**Kick-off: folding toy quadcopter**

A large toy company wants a folding quadcopter with remote for its own label, sold through supermarkets to beginners from eight years up. It buys 100,000 sets a year and reopens the price every season. This is a cheap product: each extra tool, piece and minute of assembly has to earn its place.

**Aircraft**
- Folded for its box, guards off: at most 170 × 150 × 60 mm. Ready to fly with guards on: at most 400 mm wide.
- Arms open and fold by hand, without tools, and stay open in flight.
- Flying mass without guards: 115 g.
- Supply: 3.7 V nominal, 22 W at full lift. Flight time: 6 minutes (0.1 h).
- Full lift at least 1.5 times the weight, so that a child can stop a descent.
- It holds its height when the throttle stick is let go.
- With guards on, a bump into a wall at 1 m/s must not bring the blades into contact with anything.

**Battery**
- A child takes it out by hand. It charges from any 5 V USB-A port within 3 hours, and the aircraft must not be able to start while charging.

**Remote**
- Two thumb sticks, control out to 30 m, powered by AA cells.
- At most 160 × 140 × 60 mm over everything, for small hands.
- The cell compartment opens only with a tool, and its screws stay with its door.

**Service and set**
- Propellers break. A parent changes one at home with a small screwdriver and must be able to see which one goes where. The set includes a full spare set of propellers, removable guards and a charging lead.

**Rules and surroundings**
- EN 71-1 and EN IEC 62115 apply. Use is indoors and on calm, dry days, with hard landings on floors every flight.

# The design

**What the numbers ask for**

The box limit and the lift pull against each other. Large rotors save power but take up room. At 3.7 V, 22 W means 22 / 3.7 = 5.9 A. A 0.6 Ah cell holds 2.2 Wh, which is 6 minutes at full lift down to empty, so ordinary flight has a reserve. The cell weighs 14.7 g and is rated at 25 C, or 15 A.

The load cases are full lift, a knock on an open arm, a landing on the pods and a wall at 1 m/s.

**Large slow rotors, so a gear**

A small propeller straight on each motor would save gear, shaft and bushes. But ideal hover power rises as the diameter falls: a 55 mm propeller needs 135 / 55 = 2.5 times the power of a 135 mm one. I take 135 mm. Folded, with the blades turned along the body, it sets a length of 136 mm against the 150 allowed.

Such a rotor needs about 5.5 mN·m at 6,200 rpm and lifts about 58 g, an estimate to be tested. An 8.5 × 20 mm coreless motor can't drive it directly. Through 9 and 60 teeth (6.67 to 1, 90% efficient) it has to give 5.5 / (6.67 × 0.9) = 0.92 mN·m at 41,000 rpm, against 50,000 rpm unloaded. At 0.7 mN·m/A that is 1.3 A.

The drive is rated at 5 mN·m lasting and 8 peak. Full lift is therefore for short climbs; hover needs only a little over half of it.

**Folding into the box**

Arms that fold downward would hang 55 + 12.5 = 67.5 mm below their hinges, over the 60 mm limit. I fold them level, about upright axes. Lift then bends the hinge but never turns it.

The hinges stand at x ±54, y ±46, and the rotors 55 mm out. The front arms swing back 137° and lie against a narrow waist. The rear arms swing forward 110° and lie outside them, so the front pair folds first. Folded width over the guard ears is 152 mm.

The waist decides the inside. Battery and board side by side would need about 61 mm with walls instead of 41, and folded width would reach 172 mm. So the 66 × 30 mm board lies above the battery.

**Holding an arm open**

Each arm's eye turns on a hollow 5.6 mm post of the lower shell. A boss of the upper shell is screwed down inside the post, so one screw closes both the hinge and the body. Open, a shoulder of the arm butts on the shell.

A sprung acetal leaf presses its tooth up into a notch under the arm, open and folded. On a rigid seat it would hold about 160 mN·m. With the give of the shell I expect about 90, to be tested. The rotor's reaction is 5.5 mN·m, so flight doesn't fold an arm; a sideways knock of 90 / 55 = 1.6 N at the rotor does.

One arm top serves all four corners. The bottoms come in two versions, because a shared one with both sets of notches would catch the front arms at 110°, short of home.

**Keeping the gears in mesh**

If the arm halves held motor and shaft, any shift at their seam would alter the 10.35 mm gear centres. Instead one acetal mount holds the motor and both bushes, so a single mould sets the distance. The 1.97 mm stainless shaft runs in two oiled bronze bushes with 0.4 mm of end float. The mount's screws pass through holes in the gear, so a drive is built and checked on the bench, then screwed into its arm whole.

The nylon driver on the shaft keys the propeller by two flats, so drag never reaches the propeller screw. One driver fits both hands of propeller, which saves a mould but allows a mix-up. Pips answer that: one on clockwise blades and on the body over their arms' hinges, two on the others.

**Guards that stay out of the way**

Each polypropylene guard has two pegs and a snap hook. Its spars run low under the blades and climb only outside them. The bumper's inner edge stands 13.5 mm beyond the tips. Deeper spars would be stiffer but heavier; I kept these light, and they are too soft for the wall at 1 m/s.

**Battery and charging**

The pack slides in from the tail and latches with a tongue moulded into its tray. A door underneath would add a piece and screws. The charging socket is in the pack's front wall, which the bay covers, so the pack has to come out to charge and the aircraft can't start. At 0.3 A, 0.6 Ah takes two hours plus the taper at the end.

**Plastics and moulds**

At 100,000 sets, and 400,000 of some pieces, steel moulds pay for every plastic piece. Shells, arms and remote are ABS, with walls of 1 to 1.1 mm in the aircraft and 1.5 to 1.6 mm in the remote's case. Propellers and guards are polypropylene, which bends before it breaks.

No moulding needs a slide except the lower shell, whose bay needs one. The bay widens by 0.55° a side so that the slide can leave, and runners on the pack take up that draft.

**Electronics and leads**

The flight board carries controller, gyro, radio and one switch per motor. A barometer under a foam pad holds the height. The motor leads pass beside the hinge with about 10 mm of slack for folding and plug into the board. The remote has four AA cells, one board and two bought stick units. Its door has two necked screws that stay in it.

**Building and repairing**

1. Press the gear on its shaft, and bushes and motor into the mount. Pass the shaft up and press on the driver.
2. Screw the drive into the arm top, lay the leads and close the arm.
3. Fit leaves, lamps, plug and board to the lower shell. Set the arms over their posts, plug in, add the slider and close with eight screws.
4. Fit propellers, caps and pack.

A parent lifts the cap by its nail notches and undoes one screw. A worn motor is a workshop job: the arm's eye sits on its post, so the body has to be opened.

**Check against the brief**

- Folded size: met, 152 × 136 × 53 mm against 170 × 150 × 60.
- Width with guards: met, about 350 mm against 400.
- Folding by hand: met, without tools and with at most 160 / 55 = 2.9 N at the rotor. Staying open in flight: to be tested; the low knock force is a weak spot.
- Flying mass: missed. I estimate 129 g; the moulded walls are the cause. Before release, shells and arms must lose 129 − 115 = 14 g, and whatever the arm locks below add; how thin their walls can go has to be worked out and tried in hard landings and in the wall bump, which a locked arm passes on to the shell.
- 22 W: to be tested. 4 × 1.3 A × 3.7 V = 19 W, before the motors' idle current.
- Lift: to be tested; 4 × 58 / 129 = 1.8 times the weight on a fresh cell, less as it sags and less with guards on, which stiffer spars make heavier.
- Flight time, height hold and 30 m range: to be tested.
- Wall at 1 m/s: missed. Nose first, the wall meets the end of a front bumper 86 mm to the side of the hinge. About 90 / 86 = 1 N there unlatches the arm, and its blades can swing back into the rear rotor's. Even with the arm held, the bumper reaches 161 mm ahead of the aircraft's middle and the blades 154, and I estimate that a touch at nearly 1 m/s closes these 7 mm. Before release, each open arm needs a positive lock that a finger releases, and each guard stiffer spars. Both have to be sized for this bump and tested, and the locks may cost a piece. The model doesn't have these changes yet: it still has the heavier shells and arms, the light spars and no arm locks.
- Battery out by hand: it needs no tool, but the push on the latch and the pull of the connector have to be worked out and tried with children. No start while charging: met, since the bay covers the charging socket. Charging in 3 hours: to be tested.
- Remote: met, 141 × 120 × 51 mm (with a stick tilted) against 160 × 140 × 60, AA cells, door screws captive.
- Propeller change: met with one screwdriver, but only the pips prevent a mix-up. They are 1 mm wide and in the blade's own colour, so whether parents see them is to be tested; if not, the pips must grow or the two hands need different colours.
- Contents of the set: met, with four spare propellers, four guards and the lead.
- EN 71-1, EN IEC 62115 and hard landings: to be tested.
- Price: not costed; moulds, pieces and assembly minutes have to be priced before release.

design.py (build123d, millimetres) builds the pieces and their assembly, and ends with product, the parts list, where each made piece names the folder of its shop programs. Its other words: bodies: what moves as one, the first standing still; joins: how the copies of a body hold; joints: a tree, each at 0 in the pose drawn; after: joints that move first; holds_by: the pair that keeps a setting, or hand, or load; loose: taken away before the rest moves; lifted: off the floor for this move; stops: copies that meet at the end of a range; couples: gears, screws, belts and cables; cables: drawn only; order: each copy with the way it comes from, and how far; show: about six seconds of the product at work; comes_out: pulls right out; beside: lies by the product; bends: pressed aside as the other moves; limbs: a latch, tab or flap that bends as part of its piece; yearly: how many are made in a year; spec: the ratings, loads, sizes and flows of such a product; drives: what moves each axis; balances: it walks, flies, swims or balances; tolerances: datums, sizes and fits that matter, by piece. Part 1 of 3:

FILE: design.py
import math
from functools import cache
from itertools import accumulate

from build123d import *


def polar(radius, angle, x=0, y=0):
    return x + radius * math.cos(math.radians(angle)), y + radius * math.sin(math.radians(angle))


# The nose points to -x. Shells, arms and all that they hold are drawn with z = 0 on the seam between upper and lower halves.
SEAM = 21  # over the floor
WALL, BODY_WALL = 1, 1.1
DRAFT, BOSS_DRAFT, SLIDE_DRAFT, SHUT_DRAFT = 1.5, 0.7, 0.55, 3  # the last where steel shuts on steel

# Axes
HINGE_X, HINGE_Y = 54, 46
ARM, ARM_ANGLE = 55, 54  # hinge to rotor; the open arm off the centre line
FRONT_FOLD, REAR_FOLD = 137, 110
CORNERS = {"front left": (-1, -1), "front right": (-1, 1), "rear left": (1, -1), "rear right": (1, 1)}
BLADE_ANGLES = {"front left": 56, "front right": 128, "rear left": 126, "rear right": 55}
FRONT, REAR = ("front left", "front right"), ("rear left", "rear right")
CLOCKWISE, ANTICLOCKWISE = ("front left", "rear right"), ("front right", "rear left")

# Thread-forming screws
SCREW, REMOTE_SCREW = (1.7, 5), (2.2, 6.5)
DOOR_SCREW, DOOR_NECK, DOOR_HOLE = (2.2, 11), (1.5, 6), 1.9  # captive: its thread is driven right through the door, in whose hole its neck then stays
PILOT, CLEAR, HEAD_WELL, BOSS_D, WELL_D = 1.35, 1.9, 3.6, 3.5, 5.8
SPIGOT, SPIGOT_PLAY, SCREW_FLOOR = 1, 0.25, 1  # a boss enters its socket so far and with that play; the floor under a screw's head
SCREW_SEAT = -SPIGOT - SCREW_FLOOR

# Outer shapes: (x, y) round half of the rim, and how far inward the side rounds over into the top, or the point where it does
KNUCKLE_R, KNUCKLE_H = 7.6, 7.4
WING = [(0, 20.6, 9), (8, 20.7, 9), (15, 21.6, 9), (22.3, 24.5, 9), (29.5, 30.4, 8.4), (36.6, 37.6, 7), (42.7, 44.3, 6.1),
        *[(*polar(KNUCKLE_R, ARM_ANGLE + a, HINGE_X, HINGE_Y), 5.6) for a in (84, 56, 28, 0, -28, -56, -84)],
        (58.3, 39, 5.8), (56, 35.7, 6), (52, 30.1, 6.6), (48.5, 24.2, 7.8), (44.9, 17.2, 9), (40.5, 10.5, 9), (33, 3, 9), (24, -1.5, 9), (12, -3, 9), (0, -3, 9)]
WING_RISE, WING_DROP, WING_ROOT = 0.14, 0.06, 11  # the stubs deepen toward the fuselage, above and below
DECK, BELLY = 15, 15
FUSELAGE_RIM = [(-53, 0), (-52.6, 5.5), (-50.7, 9.9), (-47.5, 13.4), (-43.2, 16.1), (-37, 17.2),
                (-26, 17.2), (-10, 17.2), (6, 17.2), (20, 17.2), (31, 17.2), (37.5, 17.2),
                (41, 17.2), (43.1, 16.7), (43.8, 15.2), (43.1, 12.9), (41.5, 8.6), (40.2, 0)]
DECK_EDGE = [(-39, 0), (-39, 3.8), (-38.6, 7), (-37.8, 9.6), (-36, 11.6), (-32.5, 12.6), (-24, 12.8), (-11, 12.8), (1, 12.5), (11, 11.6), (18, 10.4), (22, 9.6),
             (24, 9), (25.2, 8.4), (26, 7.6), (26.5, 6.5), (27, 4.4), (27.2, 0)]
BELLY_EDGE = [(-38, 0), (-37.8, 4.2), (-37, 7.7), (-35.6, 10.5), (-33.4, 12.6), (-30, 13.6),
              (-23, 13.9), (-9, 13.9), (6, 13.9), (19, 13.9), (29, 13.9), (34.5, 13.9),
              (37.5, 13.9), (39.2, 13.7), (39.8, 12.9), (39.5, 11.2), (38.4, 7.6), (37.4, 0)]
ARM_W, POD_R = 12, 12.5
ARM_RIM = [*[(*polar(ARM_W / 2, a), 4.4) for a in (180, 150, 120, 90)], (3.5, ARM_W / 2, 4.4),
           (9, ARM_W / 2, 4.4), (18, 5.8, 4.4), (27, 5.7, 4.4), (35, 6.2, 4.8), (41, 7.7, 5.8), (46, 10, 7.4),
           *[(*polar(POD_R, a, ARM), 8.6) for a in (110, 88, 66, 44, 22, 0)]]
ARM_TOP_H, ARM_TOP_RISE = 3.7, 0.08
ARM_BOTTOM_H, ARM_BOTTOM_DROP = 3, 0.06
CUP_R, CUP_NOSE_R, CUP_NOSE_X, CUP_TOP, CUP_DEPTH, CUP_ROUND = 11.3, 6.2, 44, 2, 16, 2.6  # the gear cup under the pod

# Deck: two sunken, ribbed panels beside a spine with a light strip, and the power slider behind it
PANEL_FLOOR, PANEL_H, PANEL_PITCH, PANEL_GROOVES = 13.8, 0.4, 1.2, 7
RECESS_FLOOR = [(-37.8, 3), (4.8, 3), (7.2, 4), (19.5, 18.5), (-34, 18.5), (-39.6, 11.5)]
RECESS_MOUTH = [(-40, 1.8), (5.4, 1.8), (8.4, 3), (21.6, 18.5), (-35.6, 18.5), (-41.6, 11.2)]
PANEL = [(-28.3, 12.8), (-24, 4.8), (-22, 3.9), (4.2, 3.9), (6.2, 4.8), (13, 12.8)]
FACET, FACET_DROP = [(-37.6, 3.4), (-28.6, 13.2), (-29, 17), (-39.2, 11.6)], 0.06  # falls away from the crease along its first edge
BROW, BROW_FLOOR = [(-41, -10), (-37, -2.6), (-37, 2.6), (-41, 10)], 14.3  # the notch at the front of the spine
STRIP_FROM, STRIP_TO, STRIP_W = -34.8, 5, 1.7
STRIP_PIPES, STRIP_PIPE_END = (-21, -11), 5.5  # light pipes down to the board
SLOT_FROM, SLOT_TO, SLOT_W, SLIDER_TRAVEL, SLIDER_PLAY = 10.4, 27, 7.4, 2.5, 0.25
CHEVRONS, CHEVRON_PITCH = 7, 1.6
KNUCKLE_SLOTS = [(4.6, 0, 90), (-0.8, 4.4, 0), (-0.8, -4.4, 0)]  # x, y, direction
ROOF = PANEL_FLOOR - 1.2  # underside of the deck under the panels
SLIDER_FLANGE = DECK - BODY_WALL - SLIDER_PLAY  # the top of the slider's wings, just under the deck
SLOT_FLOOR, SLOT_FLOOR_END = SLIDER_FLANGE - WALL - SLIDER_PLAY, 15.2  # closes the slot ahead of the slider
MARK_D, MARK_H, MARK_PITCH, MARK_R = 1, 0.3, 2.2, 14

# Fold hinge
POST_D, EYE_PLAY, EYE_D = 5.6, 0.2, 7.8  # the post stands on the lower shell, and holds its arm before the upper shell goes on
EYE_BORE = POST_D + EYE_PLAY
EYE_TOP, EYE_BOTTOM, END_PLAY = 4.5, -3.4, 0.1
THRUST_FACE = EYE_BOTTOM - END_PLAY
POST_TOP, HINGE_BOSS_D, HINGE_BOSS_END = 4.4, 3.3, 1.6  # a boss of the upper shell is screwed down inside the post
HINGE_SEAT = HINGE_BOSS_END - SCREW_FLOOR
WINDOW_H, WIRE_WINDOW_H, STOP_H = 4.8, 1.4, 1.2
STOP_ANGLE, STOP_LEAN, NECK_R = 45, 3, 6.1  # open, a radial shoulder of the arm butts on the end of the knuckle's wall
CLICK_DISC_D, THRUST_D = 11.5, 7.6
CLICK_R, CLICK_L, CLICK_TIP, CLICK_FLANK = 5.1, 1.8, 0.5, 55  # the detent's tooth, which enters notches under the arm's root
CLICK_DEPTH, CLICK_PRELOAD = 0.6, 0.25
LEAF_SCREW_X, LEAF_GUIDE_X, LEAF_W, LEAF_TOP, LEAF_PLAY = -21, -12, 6, -3.9, 0.1
LEAF_T, LEAF_ROOT_T, CHEEK_T, CHEEK_Y = 1.4, 2.3, 1.6, 6.5  # the leaf thickens from its tooth to its seat, so that it bends evenly
LEAF_SEAT = LEAF_TOP - LEAF_T
BODY_SCREW = (36, 22)
LAMP, LAMP_SEAT, LAMP_D, LAMP_PLAY = (28, 20.5), -4.6, 3, 0.1
LIP_L, LIP_Y = 12, 19.4  # locating lips at the waist

# Rotor drive
MODULE, PINION_TEETH, GEAR_TEETH, SHIFT, BACKLASH = 0.3, 9, 60, 0.3, 0.04
CENTRES = MODULE * (PINION_TEETH + GEAR_TEETH) / 2
MOTOR_X, MOTOR_Z = ARM - CENTRES, -9  # its front face; the shaft points down
MOTOR_D, MOTOR_L, MOTOR_SHAFT, MOTOR_OUT, MOTOR_NOSE = 8.5, 20, 1, 5, 3
MOTOR_GRIP, MOTOR_SEAT, MOTOR_RIBS = 0.09, 2.8, 4  # a short round seat without draft, and ribs that steady the can above it
PINION_Z, PINION_L = -13.4, 3.2
GEAR_Z, GEAR_FACE, GEAR_RIM_R, GEAR_HUB_D, GEAR_HUB_TOP = -12.8, 2.2, 7.5, 4.2, -9.45
SHAFT_D, SHAFT_NECK, SHAFT_STEP, SHAFT_END, SHAFT_HEAD_D, SHAFT_HEAD_H, KNURL_GRIP = 1.97, 1.8, 12.4, 17.6, 3.2, 0.8, 0.05
BUSH_BORE, BUSH_D, BUSH_L, BUSH_FLANGE_D, BUSH_FLANGE_T, BUSH_GRIP = 2, 4, 3, 5, 0.5, 0.09
TUBE_D, TUBE_BOTTOM, TUBE_TOP, TUBE_HOLE = 5.8, -8.8, 11.8, 6.2  # leaves the rotor 0.4 of end float
SLEEVE_TOP, MOUNT_DECK = 2.5, 1
MOUNT_SCREW_R, MOUNT_SCREW_ANGLE, GEAR_HOLES = 5.4, 120, 6  # the screws pass through holes in the gear, so the drive comes out whole
DRIVER_Z, DRIVER_D, DRIVER_SHOULDER, KEY_D, KEY_FLATS, KEY_PLAY = 12.55, 5.6, 15.9, 4.6, 3.6, 0.06
ARM_SCREWS = (17, 31)

# Pod
BULGE_D, BULGE_H, BULGE_RUN = 11.6, 14.6, 1.2
BULGE_VENTS = (52, 128, 232, 308)
EAR_R, EAR_ANGLE, EAR_D, EAR_HOLE = 13, 51, 5.6, 2.3
SEAT_Z, SEAT_R, SEAT_ANGLE = 3, 8.6, 70  # the step that takes a guard's root
FOOT_D, CUP_VENTS = 5, (-100, -50, 0, 50, 100)
LUG_R, LUG_W, LUG_H = 12.3, 6, 4.2  # under the pod's tip, for a guard's hook
POD_LIP_ANGLE, POD_LIP_L, POD_LIP_T, POD_LIP_H, POD_LIP_PLAY = 82, 3, 0.7, 1.2, 0.07  # two lips of the arm bottom enter the top, and line up eye and ears

# Propeller: radius, leading edge, trailing edge, blade angle, thickness
PROP_Z = 21
BLADE = [(2.5, 3.3, 3.4, 19, 1.7), (5, 4.2, 4.7, 21.5, 1.6), (8, 5.2, 6.6, 23, 1.5),
         (11, 5.9, 8.3, 23, 1.4), (14, 6.6, 10, 22.5, 1.3), (17, 7.2, 11.1, 22, 1.2),
         (20, 7.6, 10.8, 22, 1.2), (24, 8, 10.1, 21.5, 1.1), (29, 8.2, 9.2, 20.5, 1.1), (35, 8.1, 8.2, 19, 1), (41, 7.8, 7.2, 17.5, 1), (47, 7.5, 6.2, 16.3, 1),
         (53, 7, 5.2, 15.2, 0.9), (58, 6.6, 4.3, 14.3, 0.9), (62, 6.2, 3.6, 13.6, 0.9),
         (64.5, 6, 3.1, 13.2, 0.9), (66.3, 5.4, 2.3, 13, 0.85), (67.5, 3.8, 0.6, 13, 0.8)]
CAMBER, BLADE_EDGE = 0.04, 0.75  # edges thick enough to fill
HUB_D, HUB_BOTTOM, HUB_TOP, HUB_PLATE, COLLAR_D, COLLAR_H = 9.6, -5, 3, 1, 6.2, 2.6
CAP_D, CAP_H, CAP_GRIP = 8.4, 8, 0.09
CAP_RIM_D, CAP_RIM_H, NAIL_W, NAIL_H, NAIL_R = 9.2, 1.5, 3.6, 0.7, 3.7  # two notches under its rim take a fingernail

# Guard, about the rotor's axis, with z = 0 on the pod's seat
SPAR = [(16, 9.2), (41, 6.2), (60, 4.1), (68, 4), (75, 6.5), (81, 14.8)]
SPAR_W, BRACE_W, BRACE_X, ROOT_R, ROOT_W, PEG_BOSS_D = 1.8, 1.4, 41, 12.8, 2.4, 4.8
BUMPER_R, BUMPER_W, BUMPER_ANGLE = 83.5, 5, 24
SPAR_H, PEG_L, BUMPER_Z, BUMPER_TOP = 6, 4.5, 16.8, 20.3  # the bumper is level with the blades' tips
RISE_UNDER, RISE_OVER = (73, 80.5), (69.5, 76.5)  # the spars stay low under the blades, and climb between these radii outside them
HOOK_X, HOOK_W, HOOK_T, HOOK_BARB, HOOK_NOSE = POD_R + 0.1, 5, 1.1, 1, 2.2  # snaps under the pod's lug
HOOK_L = SEAT_Z + LUG_H + 0.1

# Battery bay and pack
BAY_FRONT, BAY_W, BAY_TOP, BAY_FLOOR, BAY_R, BAY_ROOF, BAY_END = -24, 29.2, -2.6, -13.3, 2, -0.85, 1.1
ROOF_WINDOWS = [(-6.5, 6.5), (13.5, 33)]
BELLY_VENTS = [(x, s * 4.6) for x in (-18, -13.5, -9, -4.5, 4.5, 9, 13.5, 18) for s in (1, -1)]
PACK_PLAY = 0.15
PACK_FRONT, PACK_W, PACK_TOP, PACK_BOTTOM = BAY_FRONT + PACK_PLAY, BAY_W - 2 * PACK_PLAY, BAY_TOP - PACK_PLAY, BAY_FLOOR + 0.05
PACK_RIM, PACK_FLOOR = PACK_TOP - WALL, PACK_BOTTOM + WALL
PACK_TAIL, PACK_TAIL_R, RUNNER_Y = 40.4, 39, 9
TONGUE_ROOT, TONGUE_END, TONGUE_W, TONGUE_T, TONGUE_TAPER = 20, 34.5, 11, 1.35, 0.5
CATCH_L, CATCH_H, CATCH_PAD, CATCH_WINDOW = 7, 1.6, 4, 12  # the catch is also the pad that a fingertip presses
CELL_X, CELL, CELL_TAPE = -14.5, (41, 25, 7.5), 0.4
LATCH_BEND, LATCH_PLAY, LATCH_STOP = 5.3, 0.3, 0.85
SILL, GRIP_T = 3.2, 1.1  # the floor ends so far before the tail, and leaves room for a fingernail behind the pack's lip
PIN_PITCH, PIN_D, FUNNEL_D, FUNNEL_L = 3, 1, 1.9, 0.7
POWER_SOCKET, SOCKET_NOSE = (7, 8, 4), (1.1, 5.6)  # only its nose passes the pack's wall; its shoulders bear behind it
PIN_Z = PACK_RIM - POWER_SOCKET[2] / 2
PLUG_T, PLUG_W, PLUG_BOTTOM = 1.6, 10, -9
PLUG_X = BAY_FRONT - BAY_END - 0.1  # its rear face

# Charge board, across the front of the pack under the power socket
CHARGE_FROM, CHARGE_TO, CHARGE_W, CHARGE_T, CHARGE_R, CHARGE_Z = -22.6, -15.2, 26, 0.8, 0.8, PACK_FLOOR + 1.3
CHARGE_TOP = CHARGE_Z + CHARGE_T
CHARGE_NOTCH_X, CHARGE_NOTCH_W = -18.4, 1.6  # round the power socket's saddle
USB_X, USB_Y, USB_SOCKET, USB_MOUTH = -19.9, 8.3, (5, 7.5, 2.5), 3.4  # USB micro-B socket, Molex 105017; its mouth lies so far ahead of its origin
USB_PEG, USB_PEG_HOLE, USB_LEG, USB_LEG_SLOT = (1.46, 2.5), 0.85, (-1.24, 3.5), (1.3, 0.6)
CHARGE_PADS, CHARGE_HOLE = [(-18, -8.4 - 1.7 * k) for k in range(3)], 0.7  # the cell's plus, thermistor and minus
CHARGE_LEDGES = (USB_Y, -6.4)

# Flight board
BOARD_FROM, BOARD_TO, BOARD_W, BOARD_T, BOARD_Z, BOARD_R, BOARD_HOLE = -32, 34, 30, 1, 3, 2, 2
BOARD_TOP = BOARD_Z + BOARD_T
BOARD_SCREWS = [(sx * 10, sy * 12.3) for sx, sy in CORNERS.values()]
MOTOR_SOCKET, MOTOR_PITCH, MOTOR_PIN_HOLE = (23.5, 8.75), 2, 0.75  # JST PH, side entry
LAMP_SOCKET = (16.5, 11.7)  # JST SH, side entry
SWITCH_X, SWITCH_PITCH, SWITCH_HOLE = 18.6, 2.5, 0.9
SWITCH, SWITCH_LEVER = (11.6, 4, 5), (2.5, 2, 4)
BATTERY_PADS, AERIAL_PAD, BAROMETER = [(-29.6, -2.2), (-29.6, 2.2)], (-6.2, 13.1), (0, -10.5)
BATTERY_HOLE, AERIAL_HOLE = 1.2, 0.6
FOAM, FOAM_R, FOAM_T = (12, 6), 0.8, 8  # stuck under the deck, it presses on the barometer and shields it from draught and light

# Remote, with z = 0 on its own seam and x toward its upper edge
REMOTE_SEAM, REMOTE_DECK, REMOTE_WALL = 21, 14, 1.6
REMOTE_RIM = [(-59.5, 0, 17), (-59, 20, 17), (-57.3, 38, 16), (-51, 55, 14), (-38, 66, 12), (-20, 70, 9),
              (0, 70.7, 7.2), (22, 70, 6.6), (41, 66, 7), (53, 57, 8), (58, 40, 10), (60, 20, 11), (60.5, 0, 11)]
REMOTE_BELLY_REACH = 15
STICK_X, STICK_Y, STICK_PIVOT, STICK_TILT = 16, 42, 6.7, 25
RING_D, RING_BORE, RING_T, RING_PINS = 42, 34, 1.4, 19
DOME_R, STEM_D, STEM_TOP, THUMB_D, THUMB_Z, THUMB_H = 13, 5, 19, 16, 16, 6
LEVER_D, LEVER_FLAT, LEVER_TOP, STICK_GRIP = 4, 3, 11, 0.08
DOME_RIM = 2.2  # over the pivot: it clears the board with the stick in a corner
BEZEL_L, BEZEL_W, BEZEL_BAR, KEY_X, POWER_KEY_D = 68, 18.5, 1.4, 24.75, 15
BEZEL_PINS = [(-20, (BEZEL_W - BEZEL_BAR) / 2), (5, (BEZEL_BAR - BEZEL_W) / 2)]
GRILLE = [(x, y) for y in (-4.6, 4.6) for x in (-23, -11.5, 0, 11.5)] + [(x, 0) for x in (-17.2, -5.8, 5.8)]
REMOTE_SCREWS = [(x, s * y) for x, y in ((-38, 48), (44, 30)) for s in (1, -1)]
REMOTE_PILOT, REMOTE_CLEAR, REMOTE_BOSS, REMOTE_HEAD = 1.75, 2.4, 4.4, 4.6
REMOTE_BOARD, REMOTE_BOARD_R, REMOTE_BOARD_X, REMOTE_BOARD_Z = (50, 108, 1.6), 4, 11, -1
REMOTE_BOARD_TOP, REMOTE_SPIGOT = REMOTE_BOARD_Z + REMOTE_BOARD[2], 1.4
REMOTE_BOARD_SCREWS = [(x, s * y) for x, y in ((-9, 44), (31.5, 27)) for s in (1, -1)]
REMOTE_PADS, REMOTE_AERIAL, REMOTE_HOLE = [(-11, -20), (-11, 20)], (33, 20), 1
STICK_POTS = [[(-7.5, k * 2.5) for k in (-1, 0, 1)], [(k * 2.5, -7.5) for k in (-1, 0, 1)]]  # pins of a stick unit
STICK_LEGS = [(sx * 5, sy * 5) for sx, sy in CORNERS.values()]
STICK_SWITCH = [(8, s * 2.25) for s in (1, -1)]  # pins of the switch that a press on the stick closes
AA_D, AA_L, AA_PITCH, AA_X, AA_Z = 14.3, 50.3, 15.8, -4, -11.7  # IEC LR6 cells
AA_BAY_L, AA_BAY_W, AA_ROOF, DOOR_T, DOOR_LAP, DOOR_EAR = 55.2, 62.1, -4.3, 1.5, 2, 5.8
TACT_W, TACT_BODY_H, TACT_H, TACT_BUTTON, TACT_TRAVEL, KEY_PLAY_UP = 6, 3.5, 7, 3.5, 0.25, 0.45
CONTACT_T, CONTACT_W, PIP_H = 0.4, 11, 0.6

# Moulded press seats: their limits under and over the drawn size
MOTOR_LIMITS, BUSH_LIMITS, DRIVER_LIMITS, CAP_LIMITS = (-0.06, 0.03), (-0.02, 0.06), (-0.04, 0.03), (-0.04, 0.04)

# Where the rest of the set lies: x, y, direction
REMOTE_AT = (183, 12, 0)
SPARES_A, SPARES_B = [(-107, 68, 125.5), (114, -57.5, 146)], [(-108.5, -64, 62.5), (108, 69.5, 52)]
GUARDS = [(-70.5, 140.5, 83), (74, 138, 76), (-45, -132.5, -88), (72.5, -132, -93)]
CHARGER_AT, CHARGER, CHARGER_PLUG_AT, CHARGER_PLUG, CHARGER_LEAD = (-16, 91.5, -8), (37, 18, 9), (-34, 119, 250), (19, 10.6, 7), 2
RELIEF_D, RELIEF_L = 3.2, 4  # the strain relief where the lead leaves its case


# ---------------------------------------------------------------- shapes that several pieces share

def lean(length, angle=BOSS_DRAFT):
    return abs(length) * math.tan(math.radians(angle))


def both_sides(half, across="y"):
    """The whole outline from its half, which starts and ends on the line of symmetry."""
    flip = (lambda p: (p[0], -p[1])) if across == "y" else (lambda p: (-p[0], p[1]))
    return half + [(*flip(p), flip(p[2]) if isinstance(p[2], tuple) else p[2]) for p in half[-2:0:-1]]


def hull(outline, height, wall=0.0, side=1, full=2.4, slope=(0, 0)):
    """A smooth half body on a clockwise rim at z = 0, above it or (side -1) below. Its sides lean in by the draft and round over into a flat top,
    which may slope. full: 2 gives an elliptic section, 4 a nearly square one; it may be a list, one for each point. With wall: the room inside."""
    rim = [Vector(x, y) for x, y, _ in outline]
    steps = [b - a for a, b in zip(rim, rim[1:] + rim[:1])]
    along = [(a / a.length ** 2 + b / b.length ** 2).normalized() for a, b in zip(steps[-1:] + steps, steps)]
    inward = [Vector(t.Y, -t.X) for t in along]
    crown = [Vector(*c) if isinstance(c, tuple) else p + n * c for p, n, (_, _, c) in zip(rim, inward, outline)]
    spacing, levels = [0, *accumulate(s.length for s in steps)], []
    powers = full if isinstance(full, list) else [full] * len(rim)
    for angle in range(0, 91, 10):
        (cos, sin), least, points = polar(1, angle), min(powers), []
        up = min(sin / (abs(cos) ** least + sin ** least) ** (1 / least), 1)
        for p, n, c, power in zip(rim, inward, crown, powers):
            q = c + (p + n * (wall + lean(height * up, DRAFT)) - c) * (1 - up ** power) ** (1 / power)
            points.append(Vector(q.X, q.Y, side * (height - wall + slope[0] * q.X + slope[1] * q.Y) * up))
        levels.append(Wire([Edge.make_spline(points, periodic=True, parameters=spacing)]))
    return Solid.make_loft(levels)


def post(d, root, tip, draft=BOSS_DRAFT):
    """A round boss or pin, d across at its tip and drafted toward its root."""
    return Solid.make_cone(d / 2 + lean(tip - root, draft), d / 2, abs(tip - root), Plane((0, 0, root), (1, 0, 0), (0, 0, tip - root)))


def pilot(d, mouth, end):
    """The cored hole for a thread-forming screw, d across where the thread grips."""
    return post(d - 2 * lean(abs(end - mouth) - 2.5, SLIDE_DRAFT), mouth, end, SLIDE_DRAFT)


def rod(d, z0, z1):
    return Solid.make_cylinder(d / 2, abs(z1 - z0), Plane((0, 0, min(z0, z1))))


def slab(x0, x1, y0, y1, z0, z1):
    return Solid.make_box(x1 - x0, y1 - y0, z1 - z0, Plane((x0, y0, z0)))


def between(*levels):
    """A solid with straight sides through polygons, each given as (corners, z)."""
    return Solid.make_loft([Wire.make_polygon([(x, y, z) for x, y in corners]) for corners, z in levels], ruled=True)


def rib(x0, x1, y0, y1, root, tip, draft=BOSS_DRAFT):
    """A block with these sizes at its tip, drafted toward its root."""
    return between(*[([(x0 - m, y0 - m), (x1 + m, y0 - m), (x1 + m, y1 + m), (x0 - m, y1 + m)], z) for m, z in ((lean(tip - root, draft), root), (0, tip))])


def turned(profile, angle=360):
    """A solid of revolution about z from its (radius, z) corners; a sector lies evenly about +x."""
    return Solid.revolve(Face(Wire.make_polygon([(*polar(r, -angle / 2), z) for r, z in profile])), angle, Axis.Z)


def hinge(corner):
    """The frame of an open arm: origin on its hinge, x along it."""
    sx, sy = CORNERS[corner]
    return Pos(sx * HINGE_X, sy * HINGE_Y) * Rot(0, 0, arm_angle(corner))


def arm_angle(corner):
    sx, sy = CORNERS[corner]
    return sy * (90 - sx * (90 - ARM_ANGLE))


def fold(corner):
    """The angle from open to folded, anticlockwise from above."""
    sx, sy = CORNERS[corner]
    return sx * sy * (FRONT_FOLD if sx < 0 else REAR_FOLD)


def screw_well(depth):
    """The hole for a screw that goes up into a boss, with the socket for that boss and the well for its head."""
    return rod(CLEAR, SCREW_SEAT - 1, 1).fuse(post(BOSS_D + SPIGOT_PLAY, 1, -SPIGOT, 3), post(HEAD_WELL, -depth, SCREW_SEAT))


def hand_marks(count):
    """The pips that tell which propeller goes on which arm, in a row along x; they stand out of a face at z = 0."""
    return [Pos((k - (count - 1) / 2) * MARK_PITCH, 0) * post(MARK_D, -0.6, MARK_H, 15) for k in range(count)]


BODY_SCREWS = [(sx * BODY_SCREW[0], sy * BODY_SCREW[1]) for sx, sy in CORNERS.values()]
LAMP_PLACES = [(sx * LAMP[0], sy * LAMP[1]) for sx, sy in CORNERS.values()]
MOUNT_SCREWS = [polar(MOUNT_SCREW_R, s * MOUNT_SCREW_ANGLE, ARM) for s in (1, -1)]
EARS = [polar(EAR_R, s * EAR_ANGLE, ARM) for s in (1, -1)]


# ---------------------------------------------------------------- body

@cache
def body_skin(side, wall=0.0):
    """Fuselage and four stubs, above (1) or below (-1) the seam."""
    rise = WING_RISE if side > 0 else WING_DROP
    outline = both_sides(WING, "x")
    full = [2.4 + 1.3 * min(max(y - 30, 0) / 14, 1) for _, y, _ in outline]  # squarer at the knuckles
    wing = hull(outline, KNUCKLE_H + rise * HINGE_Y, wall, side, full, (0, -rise)) & slab(-70, 70, WING_ROOT + wall, 60, -20, 20)
    rim = both_sides([(*p, c) for p, c in zip(FUSELAGE_RIM, DECK_EDGE if side > 0 else BELLY_EDGE)])
    fuselage = hull(rim, DECK, wall, 1, 2.8) if side > 0 else hull(rim, BELLY, wall, -1, 4)
    return fuselage.fuse(wing, wing.mirror(Plane.XZ))


def arm_window(corner, side):
    """What an arm sweeps out of a shell. Its two ends are the hard stops."""
    angle, hand, levels = abs(fold(corner)), math.copysign(1, fold(corner)), []
    for z, less in ((-0.5, 0), (STOP_H, 0.03), (WINDOW_H, 0.8)):
        w, centre = ARM_W / 2 + 0.03 - less, polar(lean(z + 0.5, STOP_LEAN) - 0.06, 90 - STOP_ANGLE)
        corners = [centre, polar(24, -STOP_ANGLE, *centre), polar(24, angle / 2), polar(24, angle, *polar(w, angle + 90)), polar(w, angle + 90)]
        levels.append(([(x, hand * y) for x, y in corners], side * z))
    return hinge(corner) * between(*levels)


def slider_outline(x0, x1, width):
    """Round at the front, hollow at the rear."""
    with BuildSketch() as plan:
        with BuildLine():
            ThreePointArc((x0 + 0.35 * width, width / 2), (x0, 0), (x0 + 0.35 * width, -width / 2))
            Line((x0 + 0.35 * width, -width / 2), (x1 + 0.3, -width / 2))
            ThreePointArc((x1 + 0.3, -width / 2), (x1 - 0.7, 0), (x1 + 0.3, width / 2))
            Line((x1 + 0.3, width / 2), (x0 + 0.35 * width, width / 2))
        make_face()
        fillet(plan.vertices().group_by(Axis.X)[-1], 0.8)
    return plan.sketch


def deck_underside(z):
    """The roof comes down under the sunken panels and the spine."""
    half = [(-60, 20), (23, 20), (8.6, 3.4)]
    return between(*[([(x + grow, s * y) for s in (1, -1) for x, y in half[::s]], level) for grow, level in ((0, z), (2, z + 4))])


def deck_recesses():
    """The hollows beside the spine, with their ribbed panels and front facets."""
    start, end = (Vector(*p, PANEL_FLOOR + 0.02) for p in FACET[:2])
    fall = (end - start).normalized().rotate(Axis.Z, 90)
    with BuildPart() as facet:
        add(between((FACET, ROOF), (FACET, PANEL_FLOOR + 0.1)))
        split(bisect_by=Plane(start, z_dir=Vector(0, 0, 1) + fall * FACET_DROP))
    with BuildPart() as recess:
        add([between((RECESS_FLOOR, PANEL_FLOOR), (RECESS_MOUTH, DECK + 0.4)), facet.part])
        with BuildSketch(Plane.XY.offset(PANEL_FLOOR)):
            Polygon(*PANEL, align=None)
        extrude(amount=PANEL_H, taper=20, mode=Mode.SUBTRACT)
        with BuildSketch(Plane.YZ.offset(PANEL[0][0])):
            with Locations(*[(PANEL[2][1] + PANEL_PITCH * (k + 0.7), PANEL_FLOOR + PANEL_H) for k in range(PANEL_GROOVES)]):
                Polygon((-0.45, 0.05), (0, -0.3), (0.45, 0.05), align=None)
        add(extrude(amount=PANEL[-1][0] - PANEL[0][0], mode=Mode.PRIVATE) & between((PANEL, PANEL_FLOOR), (PANEL, DECK)))
        mirror(about=Plane.XZ)
        add(between(([(x + 1.6 * (x < -40), 0.6 * y) for x, y in BROW], BROW_FLOOR), ([(x + 1.4 * (x > -40), y) for x, y in BROW], DECK + 0.1)))
    return recess.part


def make_upper_shell():
    shoulder = EYE_TOP + END_PLAY
    with BuildPart() as room:
        add(body_skin(1, BODY_WALL))
        add(deck_underside(ROOF), mode=Mode.SUBTRACT)
    with BuildPart() as bosses:  # screw bosses, and a thrust ring over each arm's eye
        with Locations(*[hinge(corner) for corner in CORNERS]):
            add(post(THRUST_D - 0.2, KNUCKLE_H + 1, shoulder) - post(POST_D - 0.1, shoulder - 1, KNUCKLE_H + 2))
            add(post(HINGE_BOSS_D, KNUCKLE_H + 1, HINGE_BOSS_END))
        with Locations(*BODY_SCREWS):
            add(post(BOSS_D, 12, -SPIGOT))
        add(rib(SLOT_FROM - WALL, SLOT_FLOOR_END, -SLOT_W / 2 - WALL, SLOT_W / 2 + WALL, DECK, SLOT_FLOOR - WALL))
    with BuildPart() as openings:
        with Locations(*[hinge(corner) for corner in CORNERS]):
            add(pilot(PILOT, HINGE_BOSS_END - 0.1, HINGE_SEAT + SCREW[1] + 0.6))
        with Locations(*BODY_SCREWS):
            add(pilot(PILOT, -SPIGOT - 0.1, 8.5))
        with BuildSketch(Plane.XY.offset(WINDOW_H - 0.8)):
            with Locations(*[hinge(corner) * Pos(x, y) * Rot(0, 0, a) for corner in CORNERS for x, y, a in KNUCKLE_SLOTS]):
                SlotOverall(3, 1.05)
        extrude(amount=5)
        with BuildSketch(Plane.XY.offset(SLOT_FLOOR)):
            SlotCenterPoint(((STRIP_FROM + STRIP_TO) / 2, 0), (STRIP_TO - STRIP_W / 2, 0), STRIP_W)
            add(slider_outline(SLOT_FROM, SLOT_TO, SLOT_W))
        extrude(amount=4)
        with BuildSketch(Plane.XY.offset(SLOT_FLOOR)):
            add(slider_outline(SLOT_FROM + SLIDER_TRAVEL, SLOT_TO, SLOT_W))
        extrude(amount=-2)
    with BuildPart() as shell:
        add(body_skin(1))
        add(room.part, mode=Mode.SUBTRACT)
        add([deck_recesses(), *[arm_window(corner, 1) for corner in CORNERS]], mode=Mode.SUBTRACT)
        add(bosses.part & body_skin(1, WALL / 2).fuse(slab(-70, 70, -60, 60, -6, 0)))
        for corner, (sx, sy) in CORNERS.items():
            with Locations((sx * HINGE_X, sy * HINGE_Y, KNUCKLE_H)):
                add(hand_marks(1 if corner in CLOCKWISE else 2))
        add(openings.part, mode=Mode.SUBTRACT)
    return shell.part


def bay_grow(x):
    """The bay widens toward its mouth, so that the slide that forms it can leave."""
    return lean(x - BAY_FRONT, SLIDE_DRAFT)


def bay_tunnel(end=50):
    with BuildPart() as tunnel:
        for x in (BAY_FRONT, end):
            with BuildSketch(Plane.YZ.offset(x)) as section:
                with Locations((0, (BAY_TOP + BAY_FLOOR) / 2)):
                    Rectangle(BAY_W + 2 * bay_grow(x), BAY_TOP - BAY_FLOOR + 2 * bay_grow(x))
                fillet(section.vertices().group_by(Axis.Y)[0], BAY_R + bay_grow(x))
        loft(ruled=True)
    return tunnel.part


def bay_block(wall):
    """The bay with walls of that thickness."""
    half = [(BAY_FRONT - wall, BAY_W / 2 + wall), (50, BAY_W / 2 + bay_grow(50) + wall)]
    with BuildPart() as block:
        with BuildSketch(Plane.XY.offset(BAY_ROOF - BAY_END + wall)):
            Polygon(*half[::-1], *[(x, -y) for x, y in half], align=None)
        extrude(amount=-BELLY, taper=-BOSS_DRAFT)
    return block.part


def roof_openings():
    """The way down for the bay plug's pins, and two windows that save weight."""
    return [rib(PLUG_X - 0.5, BAY_FRONT + 7, -3, 3, 0.5, PIN_Z - 1.5, 3), *[rib(x0, x1, -13, 13, 0.5, BAY_TOP - 0.5, 3) for x0, x1 in ROOF_WINDOWS]]


def catch_window():
    end = TONGUE_END + LATCH_PLAY
    return rib(end - CATCH_WINDOW, end, -TONGUE_W / 2 - 1, TONGUE_W / 2 + 1, -BELLY - 1, BAY_FLOOR, 3)


def bay_sill():
    """The floor ends short of the rounded tail, so that it has no feather edge."""
    return Pos(PACK_TAIL + PACK_TAIL_R, 0) * post(2 * (PACK_TAIL_R + SILL), -BELLY - 1, BAY_FLOOR,
                                                  DRAFT) & slab(30, 50, -BAY_W / 2 + 1, BAY_W / 2 - 1, -BELLY - 1, BAY_FLOOR)


def make_lower_shell():
    tip, socket = POST_D / 2 - lean(POST_TOP - THRUST_FACE, SLIDE_DRAFT), (HINGE_BOSS_D + SPIGOT_PLAY) / 2
    with BuildPart() as room:
        add(body_skin(-1, BODY_WALL))
        add(bay_block(BAY_END), mode=Mode.SUBTRACT)
    with BuildPart() as bosses:
        for corner in CORNERS:
            with Locations(hinge(corner)):
                add([post(THRUST_D, -KNUCKLE_H - 1, THRUST_FACE), Pos(LEAF_SCREW_X, 0) * post(WELL_D, -10, LEAF_SEAT)])
                add(turned([(0, THRUST_FACE), (POST_D / 2, THRUST_FACE), (tip, POST_TOP - 0.3), (tip - 0.3, POST_TOP), (0, POST_TOP)]))
                for s in (1, -1):  # cheeks that take the detent's side load
                    cheek = sorted((s * (LEAF_W + LEAF_PLAY) / 2, s * CHEEK_Y))
                    add(rib(LEAF_GUIDE_X - CHEEK_T / 2, LEAF_GUIDE_X + CHEEK_T / 2, cheek[0] + 0.02, cheek[1] - 0.02, -9, LEAF_TOP - 0.1, SLIDE_DRAFT))
        with Locations(*LAMP_PLACES):
            add(post(LAMP_D + 2.2, -10, LAMP_SEAT))
        with Locations(*BODY_SCREWS):
            add(post(WELL_D, -11, 0))
        with Locations(*BOARD_SCREWS):
            add(post(BOSS_D, BAY_ROOF - 0.3, BOARD_Z))
        for s in (1, -1):
            add(rib(-LIP_L / 2, LIP_L / 2, s * (LIP_Y - 0.55) - 0.5, s * (LIP_Y - 0.55) + 0.5, -7, 1.2))
            add(slab(-LIP_L / 2, LIP_L / 2, s * LIP_Y - 0.4, s * LIP_Y + 0.4, -7, 0))
        back = PLUG_X - PLUG_T - 0.1
        add(rib(back - BAY_END, BAY_FRONT - 0.5, -PLUG_W / 2 - 1.2, PLUG_W / 2 + 1.2, -BELLY + 0.5, BAY_ROOF))
    with BuildPart() as openings:
        with Locations(*[hinge(corner) for corner in CORNERS]):
            add(turned([(0, HINGE_BOSS_END), (socket, HINGE_BOSS_END), (socket + 0.03, POST_TOP - 0.4), (socket + 0.3, POST_TOP), (0, POST_TOP)]))
            add([rod(CLEAR, 0, POST_TOP), post(HEAD_WELL, -KNUCKLE_H - 1, HINGE_SEAT)])
            with Locations((LEAF_SCREW_X, 0)):
                add([rod(CLEAR, -10, 0), post(HEAD_WELL, -10, LEAF_SEAT - SCREW_FLOOR)])
        with Locations(*LAMP_PLACES):
            add(post(LAMP_D + LAMP_PLAY, -10, LAMP_SEAT + 0.1))
        with Locations(*BODY_SCREWS):
            add(screw_well(11))
        with Locations(*BOARD_SCREWS):
            add(pilot(PILOT, BOARD_Z + 0.1, BOARD_TOP - SCREW[1] - 0.5))
        add(rib(back, PLUG_X + 0.05, -PLUG_W / 2 - 0.05, PLUG_W / 2 + 0.05, 0, PLUG_BOTTOM))  # the slot of the bay plug
        add(rib(back - 3, back + 0.5, -PLUG_W / 2 + 1.5, PLUG_W / 2 - 1.5, 0, PLUG_BOTTOM))
        add(rib(back - 3, PLUG_X, -PLUG_W / 2 + 1.7, PLUG_W / 2 - 1.7, PLUG_BOTTOM + 1, -BELLY + BODY_WALL + 0.3))
        with BuildSketch(Plane.XY.offset(-BELLY - 0.5)):
            with Locations(*BELLY_VENTS):
                SlotOverall(6, 2.2, rotation=90)
        extrude(amount=BELLY + BAY_FLOOR + 1)
        add([*roof_openings(), catch_window(), bay_sill(), bay_tunnel()])
    with BuildPart() as shell:
        add(body_skin(-1))
        add(room.part, mode=Mode.SUBTRACT)
        add([arm_window(corner, -1) for corner in CORNERS], mode=Mode.SUBTRACT)
        add(bosses.part & body_skin(-1, WALL / 2).fuse(slab(-70, 70, -60, 60, 0, 6)))
        add(openings.part, mode=Mode.SUBTRACT)
    return shell.part


def make_power_slider():
    front, rear, width, top = SLOT_FROM + SLIDER_TRAVEL + SLIDER_PLAY, SLOT_TO - SLIDER_PLAY, SLOT_W - 2 * SLIDER_PLAY, DECK + 0.3
    lever, under = SWITCH_X + SLIDER_TRAVEL / 2, SLIDER_FLANGE - WALL
    with BuildPart() as slider:
        with BuildSketch(Plane.XY.offset(under)):
            add(slider_outline(front, rear, width))
        extrude(amount=top - under)
        wings = SLOT_FLOOR_END + SLIDER_TRAVEL + SLIDER_PLAY  # they keep it under the deck, and close the slot behind it
        add(slab(wings, rear + SLIDER_TRAVEL, -width / 2 - 1.2, width / 2 + 1.2, under, SLIDER_FLANGE))
        with BuildSketch(Plane.XY.offset(top)):
            with Locations(*[(front + 1.2 + k * CHEVRON_PITCH, 0) for k in range(CHEVRONS)]):
                Polygon((0, 0), (1.7, -2.9), (2.6, -2.9), (0.9, 0), (2.6, 2.9), (1.7, 2.9), align=None)
        extrude(amount=0.3, taper=30)
        for x0, x1 in ((front + 2, lever - 2.3), (lever + 2.3, rear - 1.8)):
            add(slab(x0, x1, -width / 2 + 1.1, width / 2 - 1.1, under, top - WALL), mode=Mode.SUBTRACT)
        add(rib(lever - 2.2, lever + 2.2, -1.95, 1.95, under, BOARD_TOP + 6.5))  # the socket on the switch's lever
        x, y = (size / 2 - 0.02 for size in SWITCH_LEVER[:2])
        add(slab(lever - x, lever + x, -y, y, BOARD_TOP, BOARD_TOP + SWITCH[2] + SWITCH_LEVER[2]), mode=Mode.SUBTRACT)
        add(slab(lever - 0.8, lever + 0.8, -0.7, 0.7, BOARD_TOP, top - WALL), mode=Mode.SUBTRACT)
    return slider.part


def make_light_strip():
    middle, width = (STRIP_FROM + STRIP_TO) / 2, STRIP_W - 0.1
    with BuildPart() as strip:
        with BuildSketch(Plane.XY.offset(ROOF)):
            SlotCenterPoint((middle, 0), (STRIP_TO - STRIP_W / 2, 0), width)
        extrude(amount=DECK - ROOF)
        with BuildSketch(Plane.XY.offset(ROOF)):  # glued under the spine
            SlotCenterPoint((middle, 0), (STRIP_TO - STRIP_W / 2, 0), width + 2)
        extrude(amount=-1.1)
        with Locations(*[(x, 0) for x in STRIP_PIPES]):
            add(post(1.8, ROOF - 1, STRIP_PIPE_END, 1))
    return strip.part


def make_flight_board():
    with BuildPart() as board:
        with BuildSketch():
            with Locations(((BOARD_FROM + BOARD_TO) / 2, 0)):
                RectangleRounded(BOARD_TO - BOARD_FROM, BOARD_W, BOARD_R)
            with Locations(*BOARD_SCREWS):
                Circle(BOARD_HOLE / 2, mode=Mode.SUBTRACT)
            with Locations(*[(sx * MOTOR_SOCKET[0] + k * MOTOR_PITCH / 2, sy * MOTOR_SOCKET[1]) for sx, sy in CORNERS.values() for k in (1, -1)]):
                Circle(MOTOR_PIN_HOLE / 2, mode=Mode.SUBTRACT)
            with Locations(*[(SWITCH_X + k * SWITCH_PITCH, 0) for k in (-1, 0, 1)]):
                Circle(SWITCH_HOLE / 2, mode=Mode.SUBTRACT)
            with Locations(*BATTERY_PADS):
                Circle(BATTERY_HOLE / 2, mode=Mode.SUBTRACT)
            with Locations(AERIAL_PAD):
                Circle(AERIAL_HOLE / 2, mode=Mode.SUBTRACT)
        extrude(amount=BOARD_T)
    return board.part


def make_barometer_pad():
    with BuildPart() as pad:
        with BuildSketch():
            RectangleRounded(*FOAM, FOAM_R)
        extrude(amount=FOAM_T)
    return pad.part


# ---------------------------------------------------------------- battery pack

def pack_plan(inset=0.0):
    """Wider toward the rear, like the bay, and hollow at the end, like the tail."""
    front, rear, centre = PACK_W / 2 - inset, PACK_W / 2 + bay_grow(PACK_TAIL) - inset, PACK_TAIL + PACK_TAIL_R
    corner = centre - math.sqrt((PACK_TAIL_R + inset) ** 2 - rear ** 2)
    with BuildSketch() as plan:
        with BuildLine():
            Polyline((corner, rear), (PACK_FRONT + inset, front), (PACK_FRONT + inset, -front), (corner, -rear))
            ThreePointArc((corner, -rear), (PACK_TAIL - inset, 0), (corner, rear))
        make_face()
    return plan.sketch


def pack_body(inset):
    with BuildPart() as body:
        for z, more in ((PACK_RIM, 0), (PACK_BOTTOM + inset, lean(PACK_RIM - PACK_BOTTOM - inset))):
            with BuildSketch(Plane.XY.offset(z)):
                add(pack_plan(inset + more))
        loft(ruled=True)
        fillet(body.edges().group_by(Axis.Z)[0].sort_by(SortBy.LENGTH)[-2:], BAY_R + 0.4 - inset)
    return body.part


def runners(z, way):
    """Two wedges that take up the bay's draft."""
    with BuildPart() as wedges:
        for y in (RUNNER_Y, -RUNNER_Y):
            with BuildSketch(Plane.XZ.offset(y)):
                Polygon((0, z - way * 0.3), (37, z - way * 0.3), (37, z + way * bay_grow(37)), (0, z + way * bay_grow(0)), align=None)
            extrude(amount=0.6, both=True)
    return wedges.part


def socket_notches():
    """In the front wall, for the power socket's nose and for the charging socket."""
    return [rib(PACK_FRONT - 1, PACK_FRONT + WALL + 0.2, y - width / 2 - 0.05, y + width / 2 + 0.05, PACK_RIM + 1, sill - 0.05, SHUT_DRAFT)
            for y, width, sill in ((0, SOCKET_NOSE[1], PACK_RIM - POWER_SOCKET[2]), (USB_Y, USB_SOCKET[1], CHARGE_TOP))]


def latch_slot():
    """The opening in the floor that the latch's tongue lies in."""
    return slab(TONGUE_ROOT, TONGUE_END + 1.1, -TONGUE_W / 2 - 1.1, TONGUE_W / 2 + 1.1, PACK_BOTTOM, PACK_FLOOR)


def make_battery_tray():
    under, inner, root = PACK_FLOOR - TONGUE_T, PACK_FRONT + WALL, PACK_FLOOR - 0.3
    with BuildPart() as tray:
        add(pack_body(0))
        add([pack_body(WALL), latch_slot()], mode=Mode.SUBTRACT)
        add(runners(PACK_BOTTOM, -1))
        with BuildSketch(Plane.XZ):  # the latch's tongue, thickest at its root
            Polygon((TONGUE_ROOT - 8, PACK_BOTTOM), (TONGUE_ROOT - 2, under), (TONGUE_END, under),
                    (TONGUE_END, PACK_FLOOR - TONGUE_TAPER), (TONGUE_ROOT, PACK_FLOOR), align=None)
        extrude(amount=TONGUE_W / 2, both=True)
        with BuildSketch(Plane.XZ):  # its catch, with a ramp toward the front; pressed in, its pad lies level
            Polygon((TONGUE_END - CATCH_L, under), (TONGUE_END - CATCH_PAD, PACK_BOTTOM - CATCH_H + lean(CATCH_PAD, LATCH_BEND)),
                    (TONGUE_END, PACK_BOTTOM - CATCH_H), (TONGUE_END, under), align=None)
        extrude(amount=TONGUE_W / 2 - 1, both=True)
        lip = [(0.14, PACK_BOTTOM + 0.3), (0.24 + GRIP_T, PACK_BOTTOM + 0.3), (0.2 + GRIP_T, PACK_BOTTOM - CATCH_H), (0.2, PACK_BOTTOM - CATCH_H)]
        add(Pos(PACK_TAIL + PACK_TAIL_R, 0) * Rot(0, 0, 180) * turned([(PACK_TAIL_R + r, z) for r, z in lip], 20))  # to pull the pack by
        end = PACK_FRONT + POWER_SOCKET[0] + 0.1  # a saddle and a back stop for the power socket
        add(rib(CHARGE_NOTCH_X + 0.6, end + 0.5, -WALL / 2, WALL / 2, root, PACK_RIM - POWER_SOCKET[2] - 0.05))
        add(rib(end, end + 1.9, -WALL / 2, WALL / 2, root, PACK_RIM - 1))
        for y in CHARGE_LEDGES:  # ledges and back stops for the charge board, whose front edge bears on the wall
            add(rib(inner - 0.3, CHARGE_TO + 0.5, y - WALL / 2, y + WALL / 2, root, CHARGE_Z))
            add(rib(CHARGE_TO + 0.1, CHARGE_TO + 0.1 + WALL, y - 1.5, y + 1.5, root, CHARGE_TOP - 0.2))
        add(socket_notches(), mode=Mode.SUBTRACT)
        add(rib(CELL_X + CELL[0] + 0.6, CELL_X + CELL[0] + 0.6 + WALL, TONGUE_W / 2 + 3,
                PACK_W / 2 - 0.3, PACK_FLOOR - 0.2, PACK_FLOOR + 4) & pack_body(WALL / 2))
    return tray.part


def make_battery_lid():
    root, ledge = PACK_RIM + 0.3, CHARGE_LEDGES[1]
    with BuildPart() as lid:
        with BuildSketch(Plane.XY.offset(PACK_RIM)):
            add(pack_plan())
        extrude(amount=WALL)
        add(runners(PACK_TOP, 1))
        for s in (1, -1):  # tongues that set it on the tray for welding
            y = s * (PACK_W / 2 + bay_grow(30) - WALL - 0.65)
            add(slab(30, 38, y - 0.55, y + 0.55, PACK_RIM - 1.2, PACK_RIM))
        # A rib keeps the charge board on its ledge, and a tab closes the notch over the charging socket
        add(rib(CHARGE_FROM, CHARGE_TO - 0.5, ledge - WALL / 2, ledge + WALL / 2, root, CHARGE_TOP + 0.05))
        add(rib(PACK_FRONT + 0.15, PACK_FRONT + 0.15 + WALL, USB_Y - USB_SOCKET[1] / 2, USB_Y + USB_SOCKET[1] / 2, root, CHARGE_TOP + USB_SOCKET[2] + 0.05))
        add(rib(TONGUE_END - 2.2, TONGUE_END - 1, -2, 2, root, PACK_FLOOR + LATCH_STOP))  # a finger can't bend the latch further than this
    return lid.part


def make_charge_board():
    with BuildPart() as board:
        with BuildSketch():
            with Locations(((CHARGE_FROM + CHARGE_TO) / 2, 0)):
                RectangleRounded(CHARGE_TO - CHARGE_FROM, CHARGE_W, CHARGE_R)
            with Locations((CHARGE_TO, 0)):
                SlotOverall(2 * (CHARGE_TO - CHARGE_NOTCH_X), CHARGE_NOTCH_W, mode=Mode.SUBTRACT)
            with Locations(*[(USB_X + USB_PEG[0], USB_Y + s * USB_PEG[1]) for s in (1, -1)]):
                Circle(USB_PEG_HOLE / 2, mode=Mode.SUBTRACT)
            with Locations(*[(USB_X + USB_LEG[0], USB_Y + s * USB_LEG[1]) for s in (1, -1)]):
                SlotOverall(*USB_LEG_SLOT, mode=Mode.SUBTRACT)
            with Locations(*CHARGE_PADS):
                Circle(CHARGE_HOLE / 2, mode=Mode.SUBTRACT)
        extrude(amount=CHARGE_T)
    return board.part


# ---------------------------------------------------------------- arm

def gear_cup(wall):
    """Round the gear, and drawn out toward the pinion."""
    turn = math.degrees(math.acos((CUP_NOSE_R - CUP_R) / (ARM - CUP_NOSE_X)))
    with BuildPart() as cup:
        for z, less in ((-CUP_TOP + wall, wall), (-CUP_DEPTH + wall, wall + lean(CUP_DEPTH - CUP_TOP, DRAFT))):
            big, small = ([polar(r - less, a, x) for a in angles]
                          for r, x, angles in ((CUP_R, ARM, (turn, 0, -turn)), (CUP_NOSE_R, CUP_NOSE_X, (-turn, 180, turn))))
            with BuildSketch(Plane.XY.offset(z)):
                with BuildLine():
                    ThreePointArc(*big)
                    Line(big[-1], small[0])
                    ThreePointArc(*small)
                    Line(small[-1], big[0])
                make_face()
        loft(ruled=True)
        fillet(cup.edges().group_by(Axis.Z)[0], CUP_ROUND - wall)
    return cup.part.solid()

def stop_shoulders(side, wall):
    """A notch in each side of the root."""
    levels = []
    for z in (-0.5, 5):
        more = lean(z + 0.5, STOP_LEAN) - 0.03
        heel = polar(1.5 * wall + more, STOP_ANGLE - 90, *polar(NECK_R - 0.6 * wall - more, STOP_ANGLE))
        levels.append(([heel, polar(6, STOP_ANGLE, *heel), polar(6, STOP_ANGLE + 107, *heel)], side * z))
    notch = between(*levels)
    return notch, notch.mirror(Plane.XZ)


@cache
def arm_skin(side, wall=0.0):
    if side < 0:
        foot = post(FOOT_D - 2 * wall, -CUP_DEPTH + 2, -SEAM + wall, 12)
        tray = hull(both_sides(ARM_RIM), ARM_BOTTOM_H, wall, -1, slope=(ARM_BOTTOM_DROP, 0))
        if wall:
            tray = tray.cut(*[Pos(x, y) * post(EAR_D - 3 * (WALL - wall), -8, 1) for x, y in EARS])
        else:
            tray = tray.fuse(post(CLICK_DISC_D, -0.8, EYE_BOTTOM))
        return tray.cut(*stop_shoulders(side, wall)).fuse(gear_cup(wall), Pos(ARM, 0) * foot)
    with BuildPart() as bulge:  # over the motor's rear end and its leads
        with BuildSketch(Plane.XY.offset(1.5)):
            with Locations((MOTOR_X - BULGE_RUN / 2, 0)):
                SlotCenterToCenter(BULGE_RUN, BULGE_D - 2 * wall)
        extrude(amount=BULGE_H - wall - 1.5, taper=DRAFT)
        fillet(bulge.edges().group_by(Axis.Z)[-1], 1.9 - wall)
    seat = turned([(SEAT_R - wall, SEAT_Z - wall), (16, SEAT_Z - wall), (16, 11), (SEAT_R - wall - 0.8, 11)], 2 * SEAT_ANGLE + 12 * wall)
    return hull(both_sides(ARM_RIM), ARM_TOP_H, wall, slope=(ARM_TOP_RISE, 0)).cut(Pos(ARM, 0) * seat, *stop_shoulders(side, wall)).fuse(bulge.part.solid())


def wire_window(side):
    """The root is open all round the eye, for the motor's leads."""
    return rib(-8, 1, -8, 8, -side * 0.5, side * WIRE_WINDOW_H, 3)


def bulge_vents():
    vent = rib(3.9, 6.2, -1, 1, BULGE_H + 1, BULGE_H - 2.4, 3)
    return [Pos(MOTOR_X - BULGE_RUN * (90 < a < 270), 0) * Rot(0, 0, a) * vent for a in BULGE_VENTS]


def click_tooth(tip, length, deeper=0.0):
    """A wedge behind the hinge with its tip at that level; deeper carries its flanks on past the tip."""
    half = [(CLICK_TIP / 2 + lean(1, 90 - CLICK_FLANK) * down, tip - down) for down in (-deeper, 1.5)]
    with BuildPart() as tooth:
        with BuildSketch(Plane.YZ.offset(-CLICK_R)):
            Polygon(*half[::-1], *[(-y, z) for y, z in half], align=None)
        extrude(amount=length / 2, both=True)
    return tooth.part


def make_detent_leaf():
    """Drawn unbent: its tooth stands the preload too far into the notch.."""
    end, waist, root = -CLICK_R + CLICK_L / 2, LEAF_GUIDE_X + 2, LEAF_SCREW_X + WELL_D / 2
    with BuildPart() as leaf:
        with BuildSketch(Plane.XY.offset(LEAF_SEAT)):
            half = [(LEAF_SCREW_X, LEAF_W / 2), (waist, LEAF_W / 2), (end, 1.7)]
            Polygon(*half[::-1], *[(x, -y) for x, y in half], align=None)
            with Locations((LEAF_SCREW_X, 0)):
                Circle(LEAF_W / 2)
        extrude(amount=LEAF_ROOT_T)
        with BuildSketch(Plane.XZ):
            Polygon((root, LEAF_SEAT + LEAF_ROOT_T), (end, LEAF_TOP), (end, LEAF_SEAT + LEAF_ROOT_T), align=None)
        extrude(amount=LEAF_W, both=True, mode=Mode.SUBTRACT)
        add(click_tooth(EYE_BOTTOM + CLICK_DEPTH + CLICK_PRELOAD, CLICK_L))
        with Locations((LEAF_SCREW_X, 0)):
            add(post(BOSS_D, LEAF_TOP, LEAF_SEAT - SCREW_FLOOR + SCREW[1] + 0.3))
            add(pilot(PILOT, LEAF_SEAT, 0), mode=Mode.SUBTRACT)
    return leaf.part


def make_arm_top():
    bore = EYE_BORE / 2 - lean(POST_TOP - THRUST_FACE, SLIDE_DRAFT)  # narrows upward, like the post
    with BuildPart() as bosses:
        add([post(EYE_D, 3.2, 0), rod(EYE_D - 0.1, 3, EYE_TOP)])
        add(rib(MOTOR_X + 3.4, MOTOR_X + 5.2, -0.5, 0.5, BULGE_H, MOTOR_Z + MOTOR_L + 0.3))  # keeps the motor down in its mount
        for x in ARM_SCREWS:
            add(Pos(x, 0) * post(BOSS_D, ARM_TOP_H + ARM_TOP_RISE * x - 0.6, -SPIGOT))
        with Locations(*MOUNT_SCREWS):
            add(post(BOSS_D, 9, MOUNT_DECK))
    with BuildPart() as openings:
        add(turned([(0, 0), (bore + 0.2, 0), (bore + 0.05, 0.3), (bore, EYE_TOP), (0, EYE_TOP)]))
        for x in ARM_SCREWS:
            add(Pos(x, 0) * pilot(PILOT, -SPIGOT - 0.1, ARM_TOP_H + ARM_TOP_RISE * x - WALL - 0.1))
        with Locations(*MOUNT_SCREWS):
            add(pilot(PILOT, MOUNT_DECK - 0.1, SCREW[1] + 0.8))
        with Locations(*EARS):
            add(rod(EAR_HOLE, -1, SEAT_Z + 1))
        add([Pos(ARM, 0) * rod(TUBE_HOLE, 5, 10), *bulge_vents()])
    with BuildPart() as arm:
        add(arm_skin(1))
        add([arm_skin(1, WALL), wire_window(1)], mode=Mode.SUBTRACT)
        add(bosses.part & arm_skin(1, WALL / 2).fuse(slab(-5, 35, -4, 4, -6, EYE_TOP)))
        with Locations(*EARS):
            add(post(EAR_D, 0, SEAT_Z - 0.1))
        add(openings.part, mode=Mode.SUBTRACT)
    return arm.part


def pod_lip():
    """Rises from the pod's wall on +x past the seam, with a lead-in at its tip."""
    face = POD_R - WALL - POD_LIP_PLAY
    back, root = face - POD_LIP_T, -3.6
    profile = [(back - lean(POD_LIP_H - root), root), (POD_R - 1.5 * WALL, root), (POD_R - WALL / 2, 0), (face, 0),
               (face - lean(POD_LIP_H - 0.5, SHUT_DRAFT), POD_LIP_H - 0.5), (back + 0.4, POD_LIP_H), (back, POD_LIP_H)]
    return turned(profile, 30) & rib(0, POD_R, -POD_LIP_L / 2, POD_LIP_L / 2, root, POD_LIP_H)


def arm_bottom(folded):
    """Lower half of an arm that folds by that angle, with gear cup and foot."""
    with BuildPart() as bosses:
        add(post(EYE_D, -2.5, 0))
        for x in ARM_SCREWS:
            add(Pos(x, 0) * post(WELL_D, -ARM_BOTTOM_H - ARM_BOTTOM_DROP * x + 0.6, 0))
        add([Pos(ARM, 0) * Rot(0, 0, s * POD_LIP_ANGLE) * pod_lip() for s in (1, -1)])
    with BuildPart() as openings:
        add([post(EYE_BORE, 1, EYE_BOTTOM), post(EYE_BORE - 0.2, EYE_BOTTOM, EYE_BOTTOM + 0.4, 45)])
        for angle in (0, folded, -folded):  # it clicks only open and fully folded, on the left as on the right
            add(Rot(0, 0, angle) * click_tooth(EYE_BOTTOM + CLICK_DEPTH, CLICK_L + 0.6, 0.1))
        for x in ARM_SCREWS:
            add(Pos(x, 0) * screw_well(7))
        with Locations(*EARS):
            add(rod(EAR_HOLE, -5, 1))
        with BuildSketch(Plane.XY.offset(-CUP_DEPTH - 1)):
            with Locations(*[Pos(*polar(6, a, ARM)) * Rot(0, 0, a + 90) for a in CUP_VENTS]):
                SlotOverall(3.4, 1.3)
        extrude(amount=3)
    with BuildPart() as arm:
        add(arm_skin(-1))
        with Locations(*EARS):
            add(post(EAR_D - 0.1, 0, -1.6))
        with Locations((ARM, 0)):
            add(post(2 * LUG_R, -0.5, -LUG_H) & rib(CUP_R - 1, POD_R, -LUG_W / 2, LUG_W / 2, -0.5, -LUG_H, 3))
        add([arm_skin(-1, WALL), wire_window(-1)], mode=Mode.SUBTRACT)
        add(bosses.part)
        add(openings.part, mode=Mode.SUBTRACT)
    return arm.part


def make_front_arm_bottom():
    return arm_bottom(FRONT_FOLD)


def make_rear_arm_bottom():
    return arm_bottom(REAR_FOLD)
